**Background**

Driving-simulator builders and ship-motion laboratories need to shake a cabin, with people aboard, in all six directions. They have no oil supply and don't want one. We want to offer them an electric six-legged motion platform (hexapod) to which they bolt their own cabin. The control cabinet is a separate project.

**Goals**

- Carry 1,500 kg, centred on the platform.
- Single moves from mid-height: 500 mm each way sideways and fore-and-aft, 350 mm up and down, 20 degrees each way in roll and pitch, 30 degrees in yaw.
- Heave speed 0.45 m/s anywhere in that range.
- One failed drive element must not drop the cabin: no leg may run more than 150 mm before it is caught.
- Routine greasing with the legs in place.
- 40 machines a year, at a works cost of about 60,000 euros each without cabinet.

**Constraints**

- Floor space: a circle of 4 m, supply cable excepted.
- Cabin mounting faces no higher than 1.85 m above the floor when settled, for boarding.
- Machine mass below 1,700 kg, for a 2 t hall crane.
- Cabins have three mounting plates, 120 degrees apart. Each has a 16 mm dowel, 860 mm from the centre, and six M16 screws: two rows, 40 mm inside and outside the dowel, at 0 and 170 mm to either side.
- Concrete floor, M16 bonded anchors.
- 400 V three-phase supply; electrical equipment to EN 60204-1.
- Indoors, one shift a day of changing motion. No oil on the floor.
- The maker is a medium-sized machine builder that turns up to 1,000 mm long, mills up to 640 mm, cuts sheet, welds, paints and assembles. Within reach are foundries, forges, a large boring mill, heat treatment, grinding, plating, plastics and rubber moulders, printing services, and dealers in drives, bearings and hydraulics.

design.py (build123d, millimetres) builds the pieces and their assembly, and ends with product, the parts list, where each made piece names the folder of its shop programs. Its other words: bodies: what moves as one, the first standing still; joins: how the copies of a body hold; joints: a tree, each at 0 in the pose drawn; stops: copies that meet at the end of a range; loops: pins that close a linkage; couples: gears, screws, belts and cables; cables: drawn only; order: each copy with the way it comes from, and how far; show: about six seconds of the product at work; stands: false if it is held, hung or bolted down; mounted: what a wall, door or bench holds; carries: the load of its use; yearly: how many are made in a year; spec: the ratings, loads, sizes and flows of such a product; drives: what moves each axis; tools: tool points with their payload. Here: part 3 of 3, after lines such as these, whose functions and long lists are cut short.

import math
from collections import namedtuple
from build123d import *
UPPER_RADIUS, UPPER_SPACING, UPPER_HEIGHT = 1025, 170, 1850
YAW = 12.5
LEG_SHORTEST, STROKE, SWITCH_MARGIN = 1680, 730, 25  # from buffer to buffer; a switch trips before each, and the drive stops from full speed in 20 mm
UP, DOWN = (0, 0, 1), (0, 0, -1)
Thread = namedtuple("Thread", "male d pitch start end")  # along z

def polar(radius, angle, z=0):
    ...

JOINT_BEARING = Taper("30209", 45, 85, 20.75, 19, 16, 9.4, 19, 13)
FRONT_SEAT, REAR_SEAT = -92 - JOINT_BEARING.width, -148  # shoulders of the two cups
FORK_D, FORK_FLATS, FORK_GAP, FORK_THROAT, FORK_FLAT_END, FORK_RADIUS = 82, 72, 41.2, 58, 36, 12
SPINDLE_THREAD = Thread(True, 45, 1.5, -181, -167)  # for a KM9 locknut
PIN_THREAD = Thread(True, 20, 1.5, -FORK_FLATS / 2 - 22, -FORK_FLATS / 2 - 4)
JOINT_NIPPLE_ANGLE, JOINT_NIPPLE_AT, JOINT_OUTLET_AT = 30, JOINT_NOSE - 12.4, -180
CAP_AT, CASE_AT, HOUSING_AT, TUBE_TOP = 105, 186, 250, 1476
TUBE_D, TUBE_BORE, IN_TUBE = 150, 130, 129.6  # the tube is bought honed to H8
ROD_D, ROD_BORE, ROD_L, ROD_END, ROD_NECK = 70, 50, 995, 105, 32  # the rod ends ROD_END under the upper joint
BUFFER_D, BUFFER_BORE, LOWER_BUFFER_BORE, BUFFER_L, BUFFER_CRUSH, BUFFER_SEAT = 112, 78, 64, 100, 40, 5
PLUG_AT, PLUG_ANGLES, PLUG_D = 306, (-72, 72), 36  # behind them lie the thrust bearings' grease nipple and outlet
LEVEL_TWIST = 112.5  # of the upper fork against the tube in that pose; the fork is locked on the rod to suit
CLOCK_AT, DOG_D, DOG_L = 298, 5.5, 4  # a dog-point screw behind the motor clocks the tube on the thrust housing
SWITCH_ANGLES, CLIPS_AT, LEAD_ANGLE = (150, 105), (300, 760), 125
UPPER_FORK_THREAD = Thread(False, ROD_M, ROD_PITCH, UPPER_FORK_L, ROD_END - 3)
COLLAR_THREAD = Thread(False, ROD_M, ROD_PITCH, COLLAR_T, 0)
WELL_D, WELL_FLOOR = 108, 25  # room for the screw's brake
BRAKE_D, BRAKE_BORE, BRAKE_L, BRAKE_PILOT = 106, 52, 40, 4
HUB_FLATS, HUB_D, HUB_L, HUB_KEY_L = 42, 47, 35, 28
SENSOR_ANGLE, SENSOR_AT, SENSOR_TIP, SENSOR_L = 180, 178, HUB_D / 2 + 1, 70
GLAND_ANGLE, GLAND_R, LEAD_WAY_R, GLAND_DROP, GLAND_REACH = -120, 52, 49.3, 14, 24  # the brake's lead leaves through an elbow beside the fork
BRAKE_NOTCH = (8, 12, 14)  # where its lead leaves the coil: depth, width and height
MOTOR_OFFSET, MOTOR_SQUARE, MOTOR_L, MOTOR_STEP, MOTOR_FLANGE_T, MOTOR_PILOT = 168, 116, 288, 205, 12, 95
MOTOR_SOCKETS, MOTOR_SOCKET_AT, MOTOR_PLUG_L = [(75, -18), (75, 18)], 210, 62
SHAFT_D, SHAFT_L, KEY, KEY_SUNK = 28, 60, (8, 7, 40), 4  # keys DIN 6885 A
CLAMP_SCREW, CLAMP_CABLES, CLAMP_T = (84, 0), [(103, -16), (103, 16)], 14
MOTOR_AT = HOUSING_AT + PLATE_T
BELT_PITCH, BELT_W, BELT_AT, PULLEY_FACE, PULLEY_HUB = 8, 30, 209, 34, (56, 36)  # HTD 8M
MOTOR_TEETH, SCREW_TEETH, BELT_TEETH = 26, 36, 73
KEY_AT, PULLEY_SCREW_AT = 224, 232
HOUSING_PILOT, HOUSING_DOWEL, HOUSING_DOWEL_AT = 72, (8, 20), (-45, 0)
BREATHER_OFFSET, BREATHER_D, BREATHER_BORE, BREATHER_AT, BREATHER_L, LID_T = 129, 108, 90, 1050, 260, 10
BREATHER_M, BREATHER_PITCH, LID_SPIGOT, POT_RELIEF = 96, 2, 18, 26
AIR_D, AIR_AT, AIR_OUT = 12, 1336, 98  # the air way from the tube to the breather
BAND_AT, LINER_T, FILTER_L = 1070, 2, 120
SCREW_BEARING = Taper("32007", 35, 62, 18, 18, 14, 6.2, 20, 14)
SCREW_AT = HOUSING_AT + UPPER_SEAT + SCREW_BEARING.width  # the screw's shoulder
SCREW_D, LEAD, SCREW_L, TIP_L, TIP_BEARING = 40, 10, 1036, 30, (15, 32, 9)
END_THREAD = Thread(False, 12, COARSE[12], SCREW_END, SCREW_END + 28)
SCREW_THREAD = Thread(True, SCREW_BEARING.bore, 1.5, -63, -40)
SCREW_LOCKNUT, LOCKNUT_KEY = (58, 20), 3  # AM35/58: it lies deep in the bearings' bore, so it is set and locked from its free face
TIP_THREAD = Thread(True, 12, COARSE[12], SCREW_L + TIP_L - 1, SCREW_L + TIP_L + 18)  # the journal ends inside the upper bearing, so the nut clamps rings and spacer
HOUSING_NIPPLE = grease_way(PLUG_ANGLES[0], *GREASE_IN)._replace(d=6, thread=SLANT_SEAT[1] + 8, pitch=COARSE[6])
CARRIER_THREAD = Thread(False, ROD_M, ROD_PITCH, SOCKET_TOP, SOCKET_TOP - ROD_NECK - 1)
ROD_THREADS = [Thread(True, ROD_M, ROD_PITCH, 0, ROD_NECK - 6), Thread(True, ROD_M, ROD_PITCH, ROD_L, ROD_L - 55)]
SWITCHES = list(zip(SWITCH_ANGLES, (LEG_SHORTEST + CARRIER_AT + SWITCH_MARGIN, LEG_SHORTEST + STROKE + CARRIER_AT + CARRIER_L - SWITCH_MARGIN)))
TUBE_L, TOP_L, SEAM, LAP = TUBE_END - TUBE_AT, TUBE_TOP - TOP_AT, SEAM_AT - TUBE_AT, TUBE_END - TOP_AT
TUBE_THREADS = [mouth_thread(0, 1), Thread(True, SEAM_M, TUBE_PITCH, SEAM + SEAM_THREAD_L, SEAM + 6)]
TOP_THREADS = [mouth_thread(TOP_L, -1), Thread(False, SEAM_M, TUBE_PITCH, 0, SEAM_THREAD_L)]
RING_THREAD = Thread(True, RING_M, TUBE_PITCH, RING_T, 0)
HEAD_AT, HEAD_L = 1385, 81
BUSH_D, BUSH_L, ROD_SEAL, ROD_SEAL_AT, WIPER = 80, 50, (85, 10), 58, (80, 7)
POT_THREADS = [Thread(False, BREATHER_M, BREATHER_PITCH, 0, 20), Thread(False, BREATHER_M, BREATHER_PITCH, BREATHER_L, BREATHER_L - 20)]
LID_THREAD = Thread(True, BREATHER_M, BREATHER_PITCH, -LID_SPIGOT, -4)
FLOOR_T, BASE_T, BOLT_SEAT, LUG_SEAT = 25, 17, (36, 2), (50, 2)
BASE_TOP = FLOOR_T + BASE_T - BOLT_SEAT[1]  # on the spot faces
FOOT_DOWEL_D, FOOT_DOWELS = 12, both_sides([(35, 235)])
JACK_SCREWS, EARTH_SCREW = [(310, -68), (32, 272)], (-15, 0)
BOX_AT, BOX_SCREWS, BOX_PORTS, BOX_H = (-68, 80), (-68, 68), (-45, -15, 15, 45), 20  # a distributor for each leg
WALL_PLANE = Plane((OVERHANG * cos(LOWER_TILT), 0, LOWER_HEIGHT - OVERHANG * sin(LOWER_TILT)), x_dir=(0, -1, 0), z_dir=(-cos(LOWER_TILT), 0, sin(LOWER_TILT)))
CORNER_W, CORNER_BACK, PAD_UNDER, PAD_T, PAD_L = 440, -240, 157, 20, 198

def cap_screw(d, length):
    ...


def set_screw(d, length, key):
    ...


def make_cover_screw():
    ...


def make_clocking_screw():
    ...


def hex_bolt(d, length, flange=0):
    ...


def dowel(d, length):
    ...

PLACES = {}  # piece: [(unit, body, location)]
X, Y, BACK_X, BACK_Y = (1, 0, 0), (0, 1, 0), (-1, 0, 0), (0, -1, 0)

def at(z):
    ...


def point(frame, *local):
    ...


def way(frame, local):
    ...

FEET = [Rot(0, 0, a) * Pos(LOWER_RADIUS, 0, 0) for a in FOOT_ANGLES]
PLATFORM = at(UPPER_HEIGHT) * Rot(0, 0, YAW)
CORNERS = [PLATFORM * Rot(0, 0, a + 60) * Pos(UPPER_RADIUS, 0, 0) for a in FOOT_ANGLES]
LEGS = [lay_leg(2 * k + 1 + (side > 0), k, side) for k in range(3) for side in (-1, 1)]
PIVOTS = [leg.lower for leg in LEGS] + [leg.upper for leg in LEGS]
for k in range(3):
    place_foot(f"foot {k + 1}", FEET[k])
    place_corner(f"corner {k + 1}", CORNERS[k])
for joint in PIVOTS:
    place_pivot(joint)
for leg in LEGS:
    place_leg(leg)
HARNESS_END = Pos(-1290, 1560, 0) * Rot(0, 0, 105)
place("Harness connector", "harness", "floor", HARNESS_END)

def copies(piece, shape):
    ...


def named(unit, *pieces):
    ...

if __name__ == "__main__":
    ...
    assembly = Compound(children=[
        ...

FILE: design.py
        *copies("Jack screw", hex_bolt(12, 70)),  # Jack screw
        *copies("Plate bolt", hex_bolt(10, 25, 22.3)),  # Plate bolt
        *copies("Foot dowel", dowel(FOOT_DOWEL_D, BASE_TOP)),  # Foot dowel
        *copies("Housing dowel", dowel(*HOUSING_DOWEL)),  # Housing dowel
        *copies("End screw", cap_screw(END_THREAD.d, 35)),  # End screw
        *copies("Tension screw", cap_screw(8, 40)),  # Tension screw
        *copies("Joint screw", cap_screw(10, 30)),  # Joint screw
        *copies("Fork screw", cap_screw(10, 25)),  # Fork screw
        *copies("Block screw", cap_screw(10, 35)),  # Block screw
        *copies("Cap screw", cap_screw(8, 90)),  # Cap screw
        *copies("Case screw", cap_screw(8, 30)),  # Case screw
        *copies("Nut screw", cap_screw(8, 30)),  # Nut screw
        *copies("Motor screw", cap_screw(8, 20)),  # Motor screw
        *copies("Earth screw", cap_screw(8, 12)),  # Earth screw
        *copies("Lid screw", cap_screw(6, 40)),  # Lid screw
        *copies("Brake screw", cap_screw(5, 50)),  # Brake screw
        *copies("Box screw", cap_screw(5, 30)),  # Box screw
        *copies("Clamp screw", cap_screw(5, 20)),  # Clamp screw
        *copies("Cover screw", make_cover_screw()),  # Cover screw
        *copies("Clocking screw", make_clocking_screw()),  # Clocking screw
        *copies("Pulley set screw", set_screw(8, 10, 4)),  # Pulley set screw
        *copies("Carrier set screw", set_screw(6, 6, 3)),  # Carrier set screw
    ])


# ---------------------------------------------------------------- pieces
def made(material, finish, *names, threads=()):
    return {name: {"folder": name.lower().replace(" ", "_"), "material": material, "finish": finish, **listed(threads)} for name in names}


def bought(name, material, finish, grams=None, threads=(), **more):
    return {"bought": name, "material": material, "finish": finish, **({"grams": grams} if grams else {}), **listed(threads), **more}


def listed(threads):
    return {"threads": [{"male": t.male, "d": t.d, "pitch": t.pitch, "from": [0, 0, t.start], "to": [0, 0, t.end]} for t in threads]} if threads else {}


WHITE, BLACK = "#efe9d8 paint", "black paint"
S235, S355, C45, ALLOY, CASE_STEEL = "mild steel S235", "structural steel S355", "steel C45", "alloy steel 42CrMo4", "case-hardening steel 16MnCr5"
ALUMINIUM, BEARING_STEEL, NBR = "aluminium 6061-T6", "bearing steel 100Cr6", "rubber NBR"
MOTOR_RATED, MOTOR_PEAK, MOTOR_RPM, EFFICIENCY, PAYLOAD = 11, 26, 4050, 0.9, 1500  # N m: steady at full speed, and at the drive's current limit
MOTOR = (f"synchronous servo motor 400 V 4.7 kW, {MOTOR_RATED} N m at {MOTOR_RPM} rpm, 15 N m at standstill, 53 N m peak, shaft 28 x 60, "
         "with PTC thermal protector, 24 V permanent-magnet power-off brake 36 N m and multiturn absolute encoder")
BALL_SCREW = ("high-speed ball screw and nut 40 x 10, precision-rolled, six turns of 6 mm balls with tangential internal returns for 3750 rpm, thread 980 long, 72 kN, 132 kN static, "
              "with a friction-welded drive end from 50 mm bar, ends machined to drawing, grease port in the flange's face")
SCREW_BRAKE = f"compact spring-applied servo holding brake 24 V 30 W, 32 N m, {BRAKE_D} x {BRAKE_L}, closes in 50 ms, 2 kJ an emergency stop, with its lead"
NEEDLE_BEARING = "drawn cup needle bearing HK3038, 30 x 37 x 38"
PULLEY_THREAD = {"threads": [{"male": False, "d": 8, "pitch": 1.25, "from": [17.3, 0, PULLEY_SCREW_AT - BELT_AT], "to": [PULLEY_HUB[0] / 2, 0, PULLEY_SCREW_AT - BELT_AT]}]}


def taper_bearing(bearing, grams):
    return bought(f"taper roller bearing {bearing.code}, {bearing.bore} x {bearing.od} x {bearing.width}", BEARING_STEEL, "ground steel", grams)


def ring_buffer(bore, kilojoules, kilonewtons, grams):
    return bought(f"ring buffer {BUFFER_D} x {bore} x {BUFFER_L}, solid polyurethane 95 Shore A, {kilojoules} kJ and {kilonewtons} kN at {BUFFER_CRUSH} mm", "polyurethane rubber", "#d9b25a plastic", grams)


PIECES = {
    **made(S235, "#8f897b paint", "Floor plate"),
    **made("ductile iron", BLACK, "Foot base"),
    **made(S355, BLACK, "Beam", "Payload pad", "Joint plate", "Back plate", "Side plate", "Bottom plate"),
    **made(C45, BLACK, "Joint housing"),
    **made(ALLOY, BLACK, "Joint spindle", threads=[SPINDLE_THREAD]),
    **made(CASE_STEEL, "blackened steel", "Joint pin", threads=[PIN_THREAD]),
    **made(ALLOY, BLACK, "Lower fork"),
    **made(ALLOY, BLACK, "Upper fork", threads=[UPPER_FORK_THREAD]),
    **made(C45, "zinc steel", "Collar", threads=[COLLAR_THREAD]),
    **made(ALUMINIUM, WHITE, "End cap", "Case cover", "Breather block"),
    **made(ALUMINIUM, WHITE, "Breather pot", threads=POT_THREADS),
    **made(ALUMINIUM, WHITE, "Breather lid", threads=[LID_THREAD]),
    **made("cast iron", WHITE, "Belt case"),
    **made(S355, WHITE, "Motor plate"),
    **made(S355, WHITE, "Tube", threads=TUBE_THREADS),
    **made(S355, WHITE, "Tube top", threads=TOP_THREADS),
    **made(S355, WHITE, "Tube ring", threads=[RING_THREAD]),
    **made(S355, "blackened steel", "Buffer plate"),
    **made(C45, "zinc steel", "Tension pin"),
    **made(C45, "blackened steel", "Thrust housing", "Tube head", "End washer", "Tip bush"),
    **made(C45, "blackened steel", "Carrier", threads=[CARRIER_THREAD]),
    **made(C45, "chrome", "Rod", threads=ROD_THREADS),
    **made("phosphor bronze", "bronze", "Rod bush"),
    **made(C45, "blackened steel", "Tip spacer"),
    "Motor housing": bought(MOTOR, "aluminium", BLACK, 3400),
    "Motor stator": bought(MOTOR, "electrical steel and copper", "copper", 5200),
    "Motor rotor": bought(MOTOR, "steel and magnets", "bright steel", 3900),
    "Motor brake": bought(MOTOR, "steel", "zinc steel", 1800),
    "Motor encoder": bought(MOTOR, "FR4", "green plastic", 150),
    "Motor plug": bought("keyed circular plug M23, 630 V 28 A", "zinc", BLACK, 110),
    "Motor pulley": bought(f"timing pulley HTD 8M, {MOTOR_TEETH} teeth, 30 mm belt, bore 28, keyway, two flanges, hard anodised", "aluminium 7075-T6", "grey aluminium") | PULLEY_THREAD,
    "Screw pulley": bought(f"timing pulley HTD 8M, {SCREW_TEETH} teeth, 30 mm belt, bore 28, keyway, no flanges, hard anodised", "aluminium 7075-T6", "grey aluminium") | PULLEY_THREAD,
    "Belt": bought(f"timing belt round-tooth 8 mm, 30 wide, endless, {BELT_TEETH * BELT_PITCH} long, {BELT_TEETH} teeth", "rubber", "black rubber", 90, flexible=True),
    "Key": bought("parallel key DIN6885 A 8 x 7 x 40, steel C45", C45, "bright steel", 16.83),
    "Screw brake": bought(SCREW_BRAKE, "steel and copper", "zinc steel", 1700),
    "Brake disc": bought(SCREW_BRAKE, "friction lining", "dark grey plastic", 60),
    "Brake hub": bought(f"hexagon brake hub {HUB_FLATS} x {HUB_L}, bore {SHAFT_D}, keyway", C45, "blackened steel"),
    "Brake key": bought(f"parallel key DIN6885 A 8 x 7 x {HUB_KEY_L}, steel C45", C45, "bright steel"),
    "Ball screw": bought(BALL_SCREW, "hardened shaft steel", "bright steel", 10400, [SCREW_THREAD, TIP_THREAD, END_THREAD]),
    "Ball nut": bought(BALL_SCREW, BEARING_STEEL, "grey steel", 1600),
    "Thrust bearing cup": taper_bearing(SCREW_BEARING, 80),
    "Thrust bearing cone": taper_bearing(SCREW_BEARING, 145),
    "Tip bearing inner": {"bought": "BEARING 6002"},
    "Tip bearing outer": {"bought": "BEARING 6002"},
    "Joint bearing cup": taper_bearing(JOINT_BEARING, 158),
    "Joint bearing cone": taper_bearing(JOINT_BEARING, 322),
    "Needle cup": bought(NEEDLE_BEARING, "case-hardened sheet steel", "bright steel", 38),
    "Needle cage": bought(NEEDLE_BEARING, BEARING_STEEL, "bright steel", 38),
    "Thrust washer": bought("thrust washer 30 x 54 x 1.5, bronze faced with PTFE", "phosphor bronze", "bronze"),
    "Guide ring": bought("guide tape 20 x 1.5, bronze-filled PTFE, cut for a 130 bore", "PTFE", "brown plastic", flexible=True),
    "Tip ring": bought(f"guide tape 20 x 1.5, bronze-filled PTFE, cut for a {ROD_BORE} bore", "PTFE", "brown plastic", flexible=True),
    "Buffer": ring_buffer(BUFFER_BORE, 1.5, 75, 630),
    "Lower buffer": ring_buffer(LOWER_BUFFER_BORE, 1.9, 98, 830),
    "Joint seal": bought("rotary shaft seal 70 x 90 x 10, type A, nbr", NBR, "black rubber", 55),
    "Joint cap": bought("sealing cap 85 x 10, nbr on steel", NBR, "black rubber", 60),
    "Screw seal": bought("rotary shaft seal 45 x 62 x 8, type A, nbr", NBR, "black rubber", 25),
    "Drive seal": bought("rotary shaft seal 32 x 62 x 7, type A, nbr", NBR, "black rubber", 30),
    "Rod seal": bought("low-friction rod seal 70 x 85 x 10, nbr u-cup, 1 m/s", NBR, "black rubber", 18),
    "Wiper": bought("rod wiper 70 x 80 x 7/10, nbr in a steel case", NBR, "bright steel", 25),
    "O-ring": {"bought": "ORING 130x3.5", "material": NBR},
    "Filter": bought("spin-on breather filter 102 x 120, M96x2", "steel", BLACK, 650, [Thread(True, BREATHER_M, BREATHER_PITCH, 0, 16)]),
    "Band liner": bought("rubber band 32 x 2, to line a band clamp", "rubber EPDM", "black rubber"),
    "Band clamp": bought("worm-drive band clamp 18 x 0.8, 700 long", "stainless steel 304", "stainless steel", flexible=True),
    "Earth clamp": bought("earthing band clamp for 82 mm, with terminal", "stainless steel 304", "stainless steel", flexible=True),
    "Earth lug": bought("twin ring terminal M8, 6 mm2", "copper", "tin"),
    "Cable clamp": bought("twin push-in strain relief clamp 2 x 12", "PA6", "black plastic"),
    "Lead clip": bought("self-adhesive cable clip", "PA6", "grey plastic"),
    "Type plate": bought("self-adhesive aluminium type plate 70 x 30, blank", "aluminium", "grey aluminium"),
    "Limit switch": bought("inductive proximity sensor M8x1, 24 V, 3 mm, with lock nut and lead", "brass", "nickel", 20, [Thread(True, 8, 1, 0, 9.5)]),
    "Screw sensor": bought(f"inductive proximity sensor M8x1 x {SENSOR_L}, 24 V, 2 mm, 3 kHz, with lock nut and lead", "brass", "nickel", 30, [Thread(True, 8, 1, 0, TUBE_D / 2 - SENSOR_TIP)]),
    "Cable gland": bought("elbow cable gland M12x1.5 for 3 to 6 mm, with lock nut", "brass", "brass", threads=[Thread(True, 12, 1.5, 7, 0)]),
    "Switch box": bought("passive sensor distributor, 4 sockets M12, 24 V 4 A, with its cable", "PBT-GF30", "grey plastic", 130),
    "Switch plug": bought("field-wireable keyed plug M12 A, 3 pins, 125 V 4 A", "PA6", "black plastic", 12),  # the brake's goes on once its lead is through end cap and elbow
    "Harness connector": bought("heavy-duty modular plug, 24 power contacts 690 V 40 A, 108 signal contacts", "aluminium", "grey paint", 900),
    "Tube plug": bought("flush socket plug M36x1.5 x 10, brass", "brass C360", "brass", threads=[Thread(True, PLUG_D, 1.5, 0, -10)]),
    "Grease plug": bought("taper screw plug DIN906 M10x1, steel, hexagon socket 5", S235, WHITE, threads=[Thread(True, 10, 1, 0, -8)]),
    "Sight plug": bought("screw plug DIN908 M12x1.5, steel, hexagon socket 6", S235, WHITE, 13.4, [Thread(True, 12, 1.5, -2.25, -12)]),
    "Lid plug": bought("taper screw plug DIN906 M24x1.5, steel, hexagon socket 12", S235, "blackened steel", threads=[Thread(True, 24, 1.5, 0, -12)]),
    "Grease nipple": bought("grease nipple M6, DIN 71412 A, straight", "zinc steel", "zinc steel", 3.1, [Thread(True, 6, 1, -5.5, 0)]),
    "Funnel nipple": bought("funnel-type lubricating nipple M6, DIN 3405 A", "zinc steel", "zinc steel", threads=[Thread(True, 6, 1, -6, 0)]),
    "Spindle locknut": bought("self-locking bearing nut KM9, M45x1.5", C45, "bright steel", threads=[Thread(False, SPINDLE_THREAD.d, 1.5, 0, 10)]),
    "Screw locknut": bought("precision lock nut AM35/58, M35x1.5, with four axial locking screws, 280 kN axial breaking load", C45, "bright steel", threads=[Thread(False, SCREW_THREAD.d, 1.5, 0, SCREW_LOCKNUT[1])]),
    "Pin nut": bought("all-metal flange lock nut M20x1.5, class 10", C45, "blackened steel", threads=[Thread(False, PIN_THREAD.d, 1.5, 0, PIN_THREAD.d)]),
    "Anchor": bought("bonded floor anchor M16 with nut and washer", "steel, class 8.8", "#a39a72 zinc steel"),
    "Plate bolt": bought("hex flange bolt M10 x 25, class 8.8, zinc plated, DIN 6921", "steel, class 8.8", WHITE, threads=[Thread(True, 10, 1.5, -3, -25)]),
    "Joint screw": {"bought": "ISO4762 M10x30", "material": "steel, class 12.9", "finish": "blackened steel"},
    "Cap screw": {"bought": "ISO4762 M8x90", "material": "steel, class 12.9", "finish": "blackened steel"},
    "Block screw": {"bought": "ISO4762 M10x35", "finish": WHITE},
    "Tension screw": {"bought": "ISO4762 M8x40", "finish": WHITE},
    "Clocking screw": bought("dog-point set screw ISO 4028 M8 x 12", "steel, class 45H", WHITE, threads=[Thread(True, 8, 1.25, 0, DOG_L - 12)]),
    "Cover screw": {"bought": "ISO10642 M5x16", "finish": WHITE},

    **{name: {"bought": size} for name, size in {
        "Foot bolt": "ISO4017 M16x35", "Jack screw": "ISO4017 M12x70", "Foot dowel": "ISO2338 12x40", "Fork screw": "ISO4762 M10x25",
        "Case screw": "ISO4762 M8x30", "Nut screw": "ISO4762 M8x30", "Motor screw": "ISO4762 M8x20", "Earth screw": "ISO4762 M8x12", "Lid screw": "ISO4762 M6x40",
        "Box screw": "ISO4762 M5x30", "Clamp screw": "ISO4762 M5x20", "Pulley set screw": "ISO4026 M8x10", "Carrier set screw": "ISO4026 M6x6",
        "Housing dowel": "ISO2338 8x20", "End screw": "ISO4762 M12x35", "Tip nut": "ISO7040 M12", "Brake screw": "ISO4762 M5x50"}.items()},
}

BODIES = {"floor": []}
for piece, entries in PLACES.items():
    for number, (_, body, _) in enumerate(entries, 1):
        BODIES.setdefault(body, []).append(f"{piece}-{number}")


# ---------------------------------------------------------------- joins and joints
def joined(unit, how, host, *pieces):
    return [[copy, other, how] for copy in named(unit, *pieces) for other in named(unit, host)]


JOINS, JOINTS, LOOPS, COUPLES, STOPS, DRIVES = [], [], [], [], [], []
# Screws, tube rings and the barrel's two lengths go in with thread locker; switches, plugs, the ball nut's flange and the breather's faces and threads with sealant
# The MAG welds run the whole length of each seam; they are drawn without their beads, and flush seams without their ground V
for k in (1, 2, 3):
    JOINS += joined(f"foot {k}", "press", "Floor plate", "Foot dowel")
    JOINS += [[plug, named(f"foot {k}", "Switch box")[i // len(BOX_PORTS)], "press"] for i, plug in enumerate(named(f"foot {k}", "Switch plug"))]
    JOINS += joined(f"corner {k}", "weld", "Side plate", "Payload pad", "Joint plate", "Back plate", "Bottom plate")
    JOINS += joined(f"corner {k}", "weld", "Joint plate", "Payload pad", "Bottom plate") + joined(f"corner {k}", "weld", "Back plate", "Payload pad", "Bottom plate", "Beam")
    JOINS += [[f"Beam-{k}", f"Back plate-{k % 3 + 1}", "weld"]]
for joint in PIVOTS:
    JOINS += joined(joint.unit, "press", "Joint housing", "Joint bearing cup", "Joint seal", "Joint cap") + joined(joint.unit, "press", "Joint spindle", "Joint bearing cone", "Needle cup")
    JOINS += joined(joint.unit, "glue", "Joint spindle", "Thrust washer")


def hinge(name, on, moves, frame, axis, **more):
    return {"name": name, "type": "hinge", "on": on, "moves": moves, "at": frame.position, "axis": way(frame, axis), **more}


def swing(limits, datum, direction, axis):
    """The limits, which count from the datum toward the direction, as a hinge's range about the axis."""
    sense = math.copysign(1, datum.cross(direction).dot(axis))
    return sorted(round(sense * (limit - datum.get_angle(direction)), 1) for limit in limits)


# What the legs' strokes ask of the free joints: the leg's angle from the spindle, and its lean about it. They have no stops of their own.
LOWER_BEND, LOWER_LEAN, UPPER_BEND, UPPER_LEAN = (32, 91), (-15, 59), (37, 100), (-20, 91)
for leg in LEGS:
    n, low, high, slide = leg.n, leg.lower, leg.upper, f"{leg.unit}.slide"
    out, foot_axis, top_axis = (way(frame, UP) for frame in (leg.tube, low.seat, high.seat))
    ends = [LEG_SHORTEST - leg.length, LEG_SHORTEST + STROKE - leg.length]
    JOINS += joined(leg.unit, "glue", "Tube", "Lead clip") + [[plate, host, "glue"] for plate, host in zip(named(leg.unit, "Type plate"), named(leg.unit, "Belt case", "Motor housing"))]
    JOINS += joined(leg.unit, "press", "Thrust housing", "Thrust bearing cup", "Screw seal", "Drive seal", "Housing dowel") + joined(leg.unit, "press", "Tube head", "Rod bush", "Rod seal", "Wiper")
    JOINS += joined(leg.unit, "press", "Ball screw", "Thrust bearing cone", "Tip bearing inner") + joined(leg.unit, "press", "Tip bush", "Tip bearing outer")
    JOINS += joined(leg.unit, "press", "Motor rotor", "Motor pulley") + joined(leg.unit, "press", "Motor housing", "Motor plug")
    lower_buffer, upper_buffer = named(leg.unit, "Lower buffer", "Buffer")
    JOINS += [[lower_buffer, f"Thrust housing-{n}", "glue"], [f"Buffer plate-{n}", lower_buffer, "glue"], [upper_buffer, f"Tube head-{n}", "glue"]]
    JOINS += joined(leg.unit, "clamp", "Band liner", "Band clamp", "Tube") + joined(leg.unit, "clamp", "Lower fork", "Earth clamp")
    JOINTS += [
        hinge(f"lower swivel {n}", "floor", low.turning, low.spindle, UP, range=swing(LOWER_LEAN, way(low.seat, Y), out - out.project_to_line(foot_axis), foot_axis)),
        hinge(f"lower pin {n}", low.turning, low.fork, low.spindle, Y, range=swing(LOWER_BEND, foot_axis, out, way(low.spindle, Y))),
        # The rod is free all round; "turn" is what the platform asks of it
        {**hinge(leg.unit, low.fork, high.fork, leg.tube * at(HEAD_AT + BUSH_L / 2), UP), "type": "turn-slide", "range": {"slide": ends, "turn": [-61, 61]}},
        hinge(f"upper pin {n}", high.fork, high.turning, high.spindle, Y, range=swing(UPPER_BEND, top_axis, -out, way(high.spindle, BACK_Y))),
        hinge(f"screw {n}", low.fork, f"screw {n}", leg.tube * at(SCREW_AT), UP),
        hinge(f"tip bush {n}", f"screw {n}", f"tip bush {n}", leg.tube * at(SCREW_AT + SCREW_L + TIP_L / 2), UP),
        hinge(f"motor {n}", low.fork, f"rotor {n}", leg.tube * Pos(MOTOR_OFFSET, 0, MOTOR_AT), UP)]
    if n == 1:
        JOINTS.append(hinge("upper swivel 1", high.turning, "platform", high.spindle, UP, range=swing(UPPER_LEAN, way(high.seat, Y), out - out.project_to_line(top_axis), -top_axis)))
    else:
        LOOPS += [{"between": [high.turning, "platform"], "at": point(high.seat, 0, 0, z), "axis": way(high.seat, UP)} for z in (FRONT_SEAT + 10, REAR_SEAT - 10)]
    COUPLES += [{"follows": f"screw {n}", "drive": slide, "ratio": -360 / LEAD, "between": named(leg.unit, "Ball screw", "Ball nut"), "unit": True},
                {"follows": f"motor {n}", "drive": f"screw {n}", "between": named(leg.unit, "Motor pulley", "Screw pulley"), "belt": f"Belt-{n}"}]
    # The range ends where a buffer is touched; in a runaway it gives BUFFER_CRUSH more
    STOPS += [{"joint": slide, "at": end, "between": [f"Carrier-{n}", stop]} for end, stop in zip(ends, (f"Buffer plate-{n}", upper_buffer))]
    feed = LEAD * MOTOR_TEETH / SCREW_TEETH  # mm for each turn of the motor
    thrust = 2000 * math.pi * EFFICIENCY / feed  # N for each N m: at standstill a leg holds 11.7 kN, and the worst pose asks 10
    DRIVES.append({"joint": slide, "by": named(leg.unit, "Motor stator", "Motor rotor"), "rated": int(MOTOR_RATED * thrust), "peak": int(MOTOR_PEAK * thrust),
                   "speed": int(MOTOR_RPM * feed / 60), "brake": True})


# ---------------------------------------------------------------- order of assembly
def fitter(unit, frame):
    """Writes the steps of one unit: what is put (pieces, or a group), from which side of the frame, and from how far."""
    def put(what, side=None, travel=60, which=None, **more):
        names = [what] if what[0] == "@" else named(unit, *what.split(" + "))
        names = names if which is None else names[which::2]
        return {"put": names, **({"from": way(frame, side), "travel": travel} if side else {}), **more}
    return put


def pivot_group(joint):
    put, bearing = fitter(joint.unit, joint.spindle), "Joint bearing cup + Joint bearing cone"
    return {"group": joint.unit, "steps": [
        put("Joint housing"), put(bearing, UP, which=0), put("Joint seal", UP), put("Joint spindle", UP, 120), put(bearing, DOWN, which=1),
        put("Spindle locknut", DOWN), put("Joint cap", DOWN), put("Needle cup + Needle cage", Y), put("Thrust washer", Y, which=0), put("Thrust washer", BACK_Y, which=1),
        fitter(joint.unit, joint.seat)("Grease nipple", polar(1, JOINT_NIPPLE_ANGLE), 15, which=1)]}


def pivot_bolted(joint):
    put = fitter(joint.unit, joint.spindle)
    return [put(f"@{joint.unit}", UP, 80), put("Joint screw", UP, 45)]


def pivot_pinned(joint):
    put = fitter(joint.unit, joint.spindle)
    return [put("Joint pin", Y, 100), put("Pin nut", BACK_Y, 25), put("Grease nipple", Y, 15, which=0)]


def leg_groups(leg):
    put, on_carrier, n = fitter(leg.unit, leg.tube), fitter(leg.unit, leg.rod * Rot(0, 0, leg.side * LEVEL_TWIST)), leg.n
    bearing, tip_bearing = "Thrust bearing cup + Thrust bearing cone", "Tip bearing inner + Tip bearing outer"
    groups = {
        f"barrel {n}": [put("Tube"), put("Tube top", UP, LAP + 20)],
        f"thrust unit {n}": [put("Thrust housing"), put("Housing dowel", DOWN), put("Funnel nipple", -Vector(HOUSING_NIPPLE.along), which=0), put(bearing, UP, which=0), put("Screw seal", UP),
                             put("O-ring", UP, 100, which=0), put("Lower buffer", UP), put("Buffer plate", UP)],
        # Each bearing goes in under a flat ram that covers both rings, on a flat anvil; the unit goes onto the screw by its inner rings.
        f"tip unit {n}": [put("Tip bush"), put(tip_bearing, DOWN, which=0), put("Tip spacer", UP), put(tip_bearing, UP, which=1)],
        f"screw unit {n}": [
            put("Ball screw + Ball nut"), put("Carrier", UP, 800), put("Nut screw", DOWN), on_carrier("Funnel nipple", X, which=1),
            put(f"@tip unit {n}", UP), put("Tip nut", UP), put("Tip ring", in_place="wound"),
            put("Rod", UP, 700), on_carrier("Carrier set screw", BACK_X), put("Guide ring", in_place="wound"),
            put(f"@thrust unit {n}", DOWN, 300), put(bearing, DOWN, 130, which=1), put("Screw locknut", DOWN, 110),  # set and locked before the seal closes the bore
            put("Drive seal", DOWN, 90), put("Key", which=0, path=[way(leg.tube, (5, 0, 0)), way(leg.tube, (0, 0, -80))])],
        f"head {n}": [put("Tube head"), put("Rod bush", DOWN, 90), put("Rod seal", UP), put("Wiper", UP), put("Grease nipple", UP), put("O-ring", UP, which=1), put("Buffer", DOWN)],
        f"breather {n}": [put("Breather lid"), put("Breather block", UP), put("Lid screw", DOWN), put("Lid plug", UP), put("Breather pot", DOWN), put("Filter", DOWN)],
        f"motor unit {n}": [
            put("Motor housing + Motor stator + Motor rotor + Motor brake + Motor encoder"), put("Motor plate", DOWN, 80), put("Motor screw", UP, MOTOR_L + 20), put("Key", X, 15, which=1),
            put("Motor pulley", DOWN), put("Pulley set screw", X, 40, which=1)],
        f"pulley {n}": [put("Screw pulley"), put("Pulley set screw", X, 40, which=0)],  # tightened through the open case
        f"fork unit {n}": [put("End cap"), put("Cable gland", DOWN), put("Lower fork", DOWN), put("Fork screw", UP, 110), put("Screw brake + Brake disc", UP, 70), put("Brake screw", UP, 80)],
        leg.unit: [
            put(f"@barrel {n}"), put(f"@screw unit {n}", DOWN, 1800), put("Clocking screw", X), put("Tube ring", DOWN, 90, which=0), put("Belt case", DOWN, 90), put("Case screw", DOWN, 90),
            put(f"@head {n}", UP, 760), put("Tube ring", UP, 600, which=1), put("Sight plug", X),
            put(f"@breather {n}", BACK_X), put("Block screw", BACK_X, 80), put("Band liner", in_place="wound"), put("Band clamp", in_place="opened"),
            *(put("Tube plug", polar(1, a), which=k) for k, a in enumerate(PLUG_ANGLES)), put("Grease plug", X),
            *(put("Limit switch", polar(1, a), which=k) for k, a in enumerate(SWITCH_ANGLES)),
            put("Lead clip", polar(1, LEAD_ANGLE)), put(f"@pulley {n}", DOWN, 90), put("Brake key", X, 15), put("Brake hub", DOWN), put("End washer", DOWN), put("End screw", DOWN),
            put("Tension pin", UP), put("Tension screw", X), put(f"@motor unit {n}", UP, 80),
            put("Belt", DOWN), put("Plate bolt", UP), put(f"@fork unit {n}", DOWN), put("Cap screw", DOWN, 110),  # the belt goes on with the motor slid in, the cap with its brake released
            put("Screw sensor", polar(1, SENSOR_ANGLE)), put("Case cover", DOWN, 20), put("Cover screw", DOWN, 25), put("Earth clamp", in_place="opened"), put("Cable clamp", X), put("Clamp screw", UP),
            put("Motor plug", DOWN, 25), put("Type plate", Y), put("Collar", UP, 70), put("Upper fork", UP)]}
    return [{"group": name, "steps": steps} for name, steps in groups.items()]


ORDER = [*map(pivot_group, PIVOTS), *(group for leg in LEGS for group in leg_groups(leg))]
for k in (1, 2, 3):
    ORDER.append({"group": f"foot {k}", "steps": [{"put": [f"Foot base-{k}"]}, *(step for leg in LEGS[2 * k - 2:2 * k] for step in pivot_bolted(leg.lower))]})
    put = fitter(f"corner {k}", CORNERS[k - 1])
    ORDER.append({"group": f"corner back {k}", "steps": [put("Back plate"), put("Bottom plate", X)]})
    ORDER.append({"group": f"corner {k}", "steps": [put("Payload pad"), put("Joint plate", DOWN), put("Side plate", DOWN, 170), put(f"@corner back {k}", BACK_X, 90)]})
ORDER.append({"group": "frame", "steps": [
    {"put": ["@corner 1"]}, *({"put": [name], "from": UP, "travel": 200} for name in ("Beam-1", "@corner 2", "Beam-2", "@corner 3", "Beam-3")),
    *(step for leg in LEGS for step in pivot_bolted(leg.upper))]})
# The frame hangs in the crane while the legs and the feet are pinned to it; then it is set down on the floor plates.
ORDER.append({"group": "hexapod", "steps": [
    {"put": ["@frame"]}, *(step for leg in LEGS for step in (fitter(leg.unit, leg.tube)(f"@{leg.unit}", DOWN, 110), *pivot_pinned(leg.upper))),
    *(fitter(f"foot {k + 1}", foot * WALL_PLANE.location)(f"@foot {k + 1}", DOWN, 110) for k, foot in enumerate(FEET)),
    *(step for leg in LEGS for step in pivot_pinned(leg.lower))]})
ORDER.append({"put": [f"Floor plate-{k}" for k in (1, 2, 3)]})
ON_FEET = [fitter(f"foot {k + 1}", foot) for k, foot in enumerate(FEET)]
ORDER += [*(put("Anchor + Foot dowel", UP) for put in ON_FEET), {"put": ["@hexapod"], "from": UP, "travel": 100}]
for put, foot in zip(ON_FEET, FEET):
    ORDER += [put("Foot bolt + Jack screw", path=[(0, 0, 58), way(foot, (500, 0, 0))]), put("Earth lug + Switch box", UP, 30), put("Earth screw + Box screw + Switch plug", UP, 35)]
ORDER.append({"put": ["Harness connector-1"], "from": UP, "travel": 60})

# ---------------------------------------------------------------- cables
ORANGE = "#f04a1c plastic"
TRUNK = [(-330, 390), (-710, 740), (-1070, 1060), (-1245, 1410)]
LANES = (0, 0, -26, -26, 26, 26)
BRANCHES = {1: [(300, -620), (110, -210), (-90, 150)], 2: [(380, -590), (135, -195), (-65, 165)], 3: [(640, 660), (300, 340), (0, 200)],
            4: [(400, 760), (250, 400), (0, 240)], 5: [(-830, 90), (-500, -80), (-240, -20), (-190, 170)], 6: [(-830, -110), (-480, -130), (-210, -50), (-160, 180)]}


def cable(d, finish, *stretches):
    """Stretches are (body, frame, points); a point may carry its direction, else the cable runs smoothly through it."""
    spots = [(body, point(frame, *p[:3]), way(frame, p[3]) if len(p) > 3 else None) for body, frame, points in stretches for p in points]
    chords = [(b[1] - a[1]).normalized() for a, b in zip(spots, spots[1:])]
    smooth = [(a + b).normalized() for a, b in zip(chords[:1] + chords, chords + chords[-1:])]
    return {"d": d, "finish": finish, "through": [[body, spot, free if heading is None else heading.normalized()] for (body, spot, heading), free in zip(spots, smooth)]}


def on_floor(branch, beside, lane, layer, above=0):
    """Along a branch, then in its lane and layer of the bundle to the connector."""
    spots, points = [Vector(*p) for p in (*branch, *TRUNK)] + [HARNESS_END.position], []
    for k, spot in enumerate(spots[:-1]):
        left = Vector(UP).cross(spots[k + 1] - spots[max(k - 1, 0)]).normalized()
        points.append(tuple(spot + left * (beside if k < len(branch) else lane) + Vector(0, 0, 8 + (above if k < len(branch) - 1 else 13 * layer + 1.5))))
    return ("floor", Location(), points), ("floor", HARNESS_END, [(0, lane, 9.5 + 13 * layer, X)])


def motor_cable(leg, k):
    side, out = leg.side, leg.side * ((2 * k - 1) * 7 - 18)
    lane, layer = LANES[leg.n - 1] + 6.5 - 13 * k, (leg.n + 1) % 2
    return cable(12, ORANGE,
                 (leg.lower.fork, leg.tube * Pos(MOTOR_OFFSET, 0, MOTOR_AT), [(*MOTOR_SOCKETS[k], MOTOR_SOCKET_AT - MOTOR_PLUG_L, DOWN), (*CLAMP_CABLES[k], CLAMP_T, DOWN), (*CLAMP_CABLES[k], -20, DOWN)]),
                 ("floor", leg.foot, [(205, side * (238 + out), 180), (55, side * (238 + out), 70, (-1, 0, -0.2)), (-110, side * (236 + out), 45), (-290, side * (200 + out), 6.5, (-1, -0.2 * side, 0))]),
                 *on_floor(BRANCHES[leg.n], 6.5 - 13 * k, lane, layer))


def to_box(leg, port):
    """A slack loop that ends in the leg's distributor."""
    y, out = leg.side * (BOX_AT[1] + BOX_PORTS[port]), -215 - 12 * port
    return "floor", leg.foot, [(out, leg.side * 150, 170), (out + 30, y, 100), (BOX_AT[0] - 42, y, 125), (BOX_AT[0], y, FLOOR_T + BOX_H + 38, DOWN)]


def switch_lead(leg, k):
    (start, z), angle, close = SWITCHES[k], LEAD_ANGLE + 1.7 * (1 - 2 * k), TUBE_D / 2 + 5
    loop = [(*polar(TUBE_D / 2 + 22.5, start, z), polar(1, start))]
    loop.append((*polar(120, start - 4 * k, z - 23), DOWN))
    if k:  # the upper lead passes over the band
        loop += [(*polar(84, start - 28, z - 110), DOWN), polar(90, start - 3, BAND_AT + 35)]
    loop.append((*polar(close + 8, angle, min(z - 100, BAND_AT - 15)), DOWN))
    down = [(*polar(close, angle, station), DOWN) for station in reversed(CLIPS_AT) if station < z - 110]
    return cable(4, "black rubber", (leg.lower.fork, leg.tube, [*loop, *down, polar(close + 25, angle + 15, 190)]), to_box(leg, 2 + k))


def sensor_lead(leg):
    return cable(4, "black rubber", (leg.lower.fork, leg.tube, [(*polar(SENSOR_TIP + SENSOR_L, SENSOR_ANGLE, SENSOR_AT), polar(1, SENSOR_ANGLE))]), to_box(leg, 1))


def brake_lead(leg):
    """Up to the elbow, and on from it."""
    gland = leg.tube * Rot(0, 0, GLAND_ANGLE) * Pos(GLAND_R, 0, CAP_AT)
    return (cable(4, "grey plastic", (leg.lower.fork, gland, [(LEAD_WAY_R - GLAND_R, 0, WELL_FLOOR + BRAKE_NOTCH[2], DOWN), (0, 0, -GLAND_DROP, DOWN)])),
            cable(4, "grey plastic", (leg.lower.fork, gland, [(0, 0, -GLAND_DROP, X), (GLAND_REACH + 4, 0, -GLAND_DROP, X)]), to_box(leg, 0)))


def earth_lead(leg):
    side = leg.side
    return cable(5, "#5c8a2e plastic", (leg.lower.fork, leg.tube, [(-FORK_D / 2 - 14, 0, CAP_AT - 10, BACK_X)]),
                 ("floor", leg.foot, [(-165, side * 190, 140), (-130, side * 215, 65), (-35, side * 130, 48), (EARTH_SCREW[0], side * 24, BASE_TOP + 4.5, (0, -side, 0))]))


def box_cable(leg):
    y = leg.side * BOX_AT[1]
    return cable(8, "dark grey plastic", ("floor", leg.foot, [(BOX_AT[0] - 15, y, FLOOR_T + BOX_H / 2, BACK_X), (-260, y, 6.5, BACK_X)]),
                 *on_floor(BRANCHES[leg.n], 0, LANES[leg.n - 1] - 6.5 * leg.side, 2, above=12))


# ---------------------------------------------------------------- show
POSES = [(0, 0, -150, 0, 0, 0), (0, 0, 260, 0, 0, 0), (250, 0, 40, 0, -8, 0), (0, -230, 0, -8, 0, 0), (0, 0, 0, 0, 0, -14), (0, 0, 0, 0, 0, YAW)]  # surge, sway, heave, roll, pitch, yaw


def strokes(surge, sway, heave, *angles):
    move = Pos(surge, sway, UPPER_HEIGHT + heave) * Rot(*angles) * PLATFORM.inverse()
    return {f"{leg.unit}.slide": round(((move * leg.rod).position - leg.tube.position).length - leg.length, 1) for leg in LEGS}


product = {
    "name": "Electric hexapod motion platform, 1500 kg",
    "yearly": 40,
    "pieces": PIECES,
    "bodies": BODIES,
    "joins": JOINS,
    "joints": JOINTS,
    "loops": LOOPS,
    "couples": COUPLES,
    "stops": STOPS,
    "drives": DRIVES,
    "tools": [{"on": "Payload pad-1", "at": [0, 0, UPPER_HEIGHT + PAD_UNDER + PAD_T], "payload_kg": PAYLOAD}],  # the payload is dowelled and bolted to all three pads
    # Rails, all from the control cabinet through the harness connector:
    #   3 x 400 V from six servo drives on one DC bus behind an isolator and 35 A fuses, 10 A at full speed, 12 A at standstill and 22 A peak each;
    #   24 V 15 A for the twelve brakes and 24 V 0.5 A for switches and sensors, each fused; 10 V 0.1 A from each drive for its encoder; protective earth.
    # Motor n: drive n, by its first orange cable (4 x 2.5 mm2: 21 A alone, 12 A with six in the bundle; the drive ends a peak after 1 s).
    # Motor brake n: drive n's brake output, 0.9 A, by a pair in the same cable.
    # Encoder n and the winding's thermistor: drive n's feedback input, by the second orange cable.
    # Limit switches of leg n: drive n's two limit inputs, by three-core leads to the leg's distributor and its grey cable.
    # Screw sensor n: drive n's counting input, the same way; six pulses a turn, and two pulses off the encoder stop the machine.
    # Screw brake n: a 2 A output of the stop circuit, 1.25 A, by the distributor's first socket. In other stops it closes after the motor brake.
    # Earth: the motor cable's core earths each leg, and a green lead bonds the leg to its foot, on bare metal.
    # The frame carries nothing electric; a payload that does brings its own earth.
    # The stop buttons and their two-channel relay belong to the cabinet; they cut the torque of all six drives and let the brakes close.
    "cables": [*(lay(leg, k) for leg in LEGS for lay in (motor_cable, switch_lead) for k in (0, 1)), *(lay(leg) for lay in (earth_lead, box_cable, sensor_lead) for leg in LEGS),
               *(stretch for leg in LEGS for stretch in brake_lead(leg))],
    "order": ORDER,
    "show": [{"move": strokes(*pose), "seconds": 1.2} for pose in POSES],
    "carries": [{"on": [f"Payload pad-{k}" for k in (1, 2, 3)], "newtons": round(PAYLOAD * 9.81)}],
    "stands": False,
    "mounted": [copy for k in (1, 2, 3) for copy in named(f"foot {k}", "Floor plate", "Anchor")],
    "spec": {"grams": 1530000, "volts": 400,
             "flows": [{"of": "air", "bar": 0.01, "bore": 8, "in": point(LEGS[0].tube, -TUBE_BORE / 2 - 5, 0, AIR_AT),  # each leg breathes through its filter
                        "out": point(LEGS[0].tube, -BREATHER_OFFSET, 0, BREATHER_AT - FILTER_L + 5)}]},
}
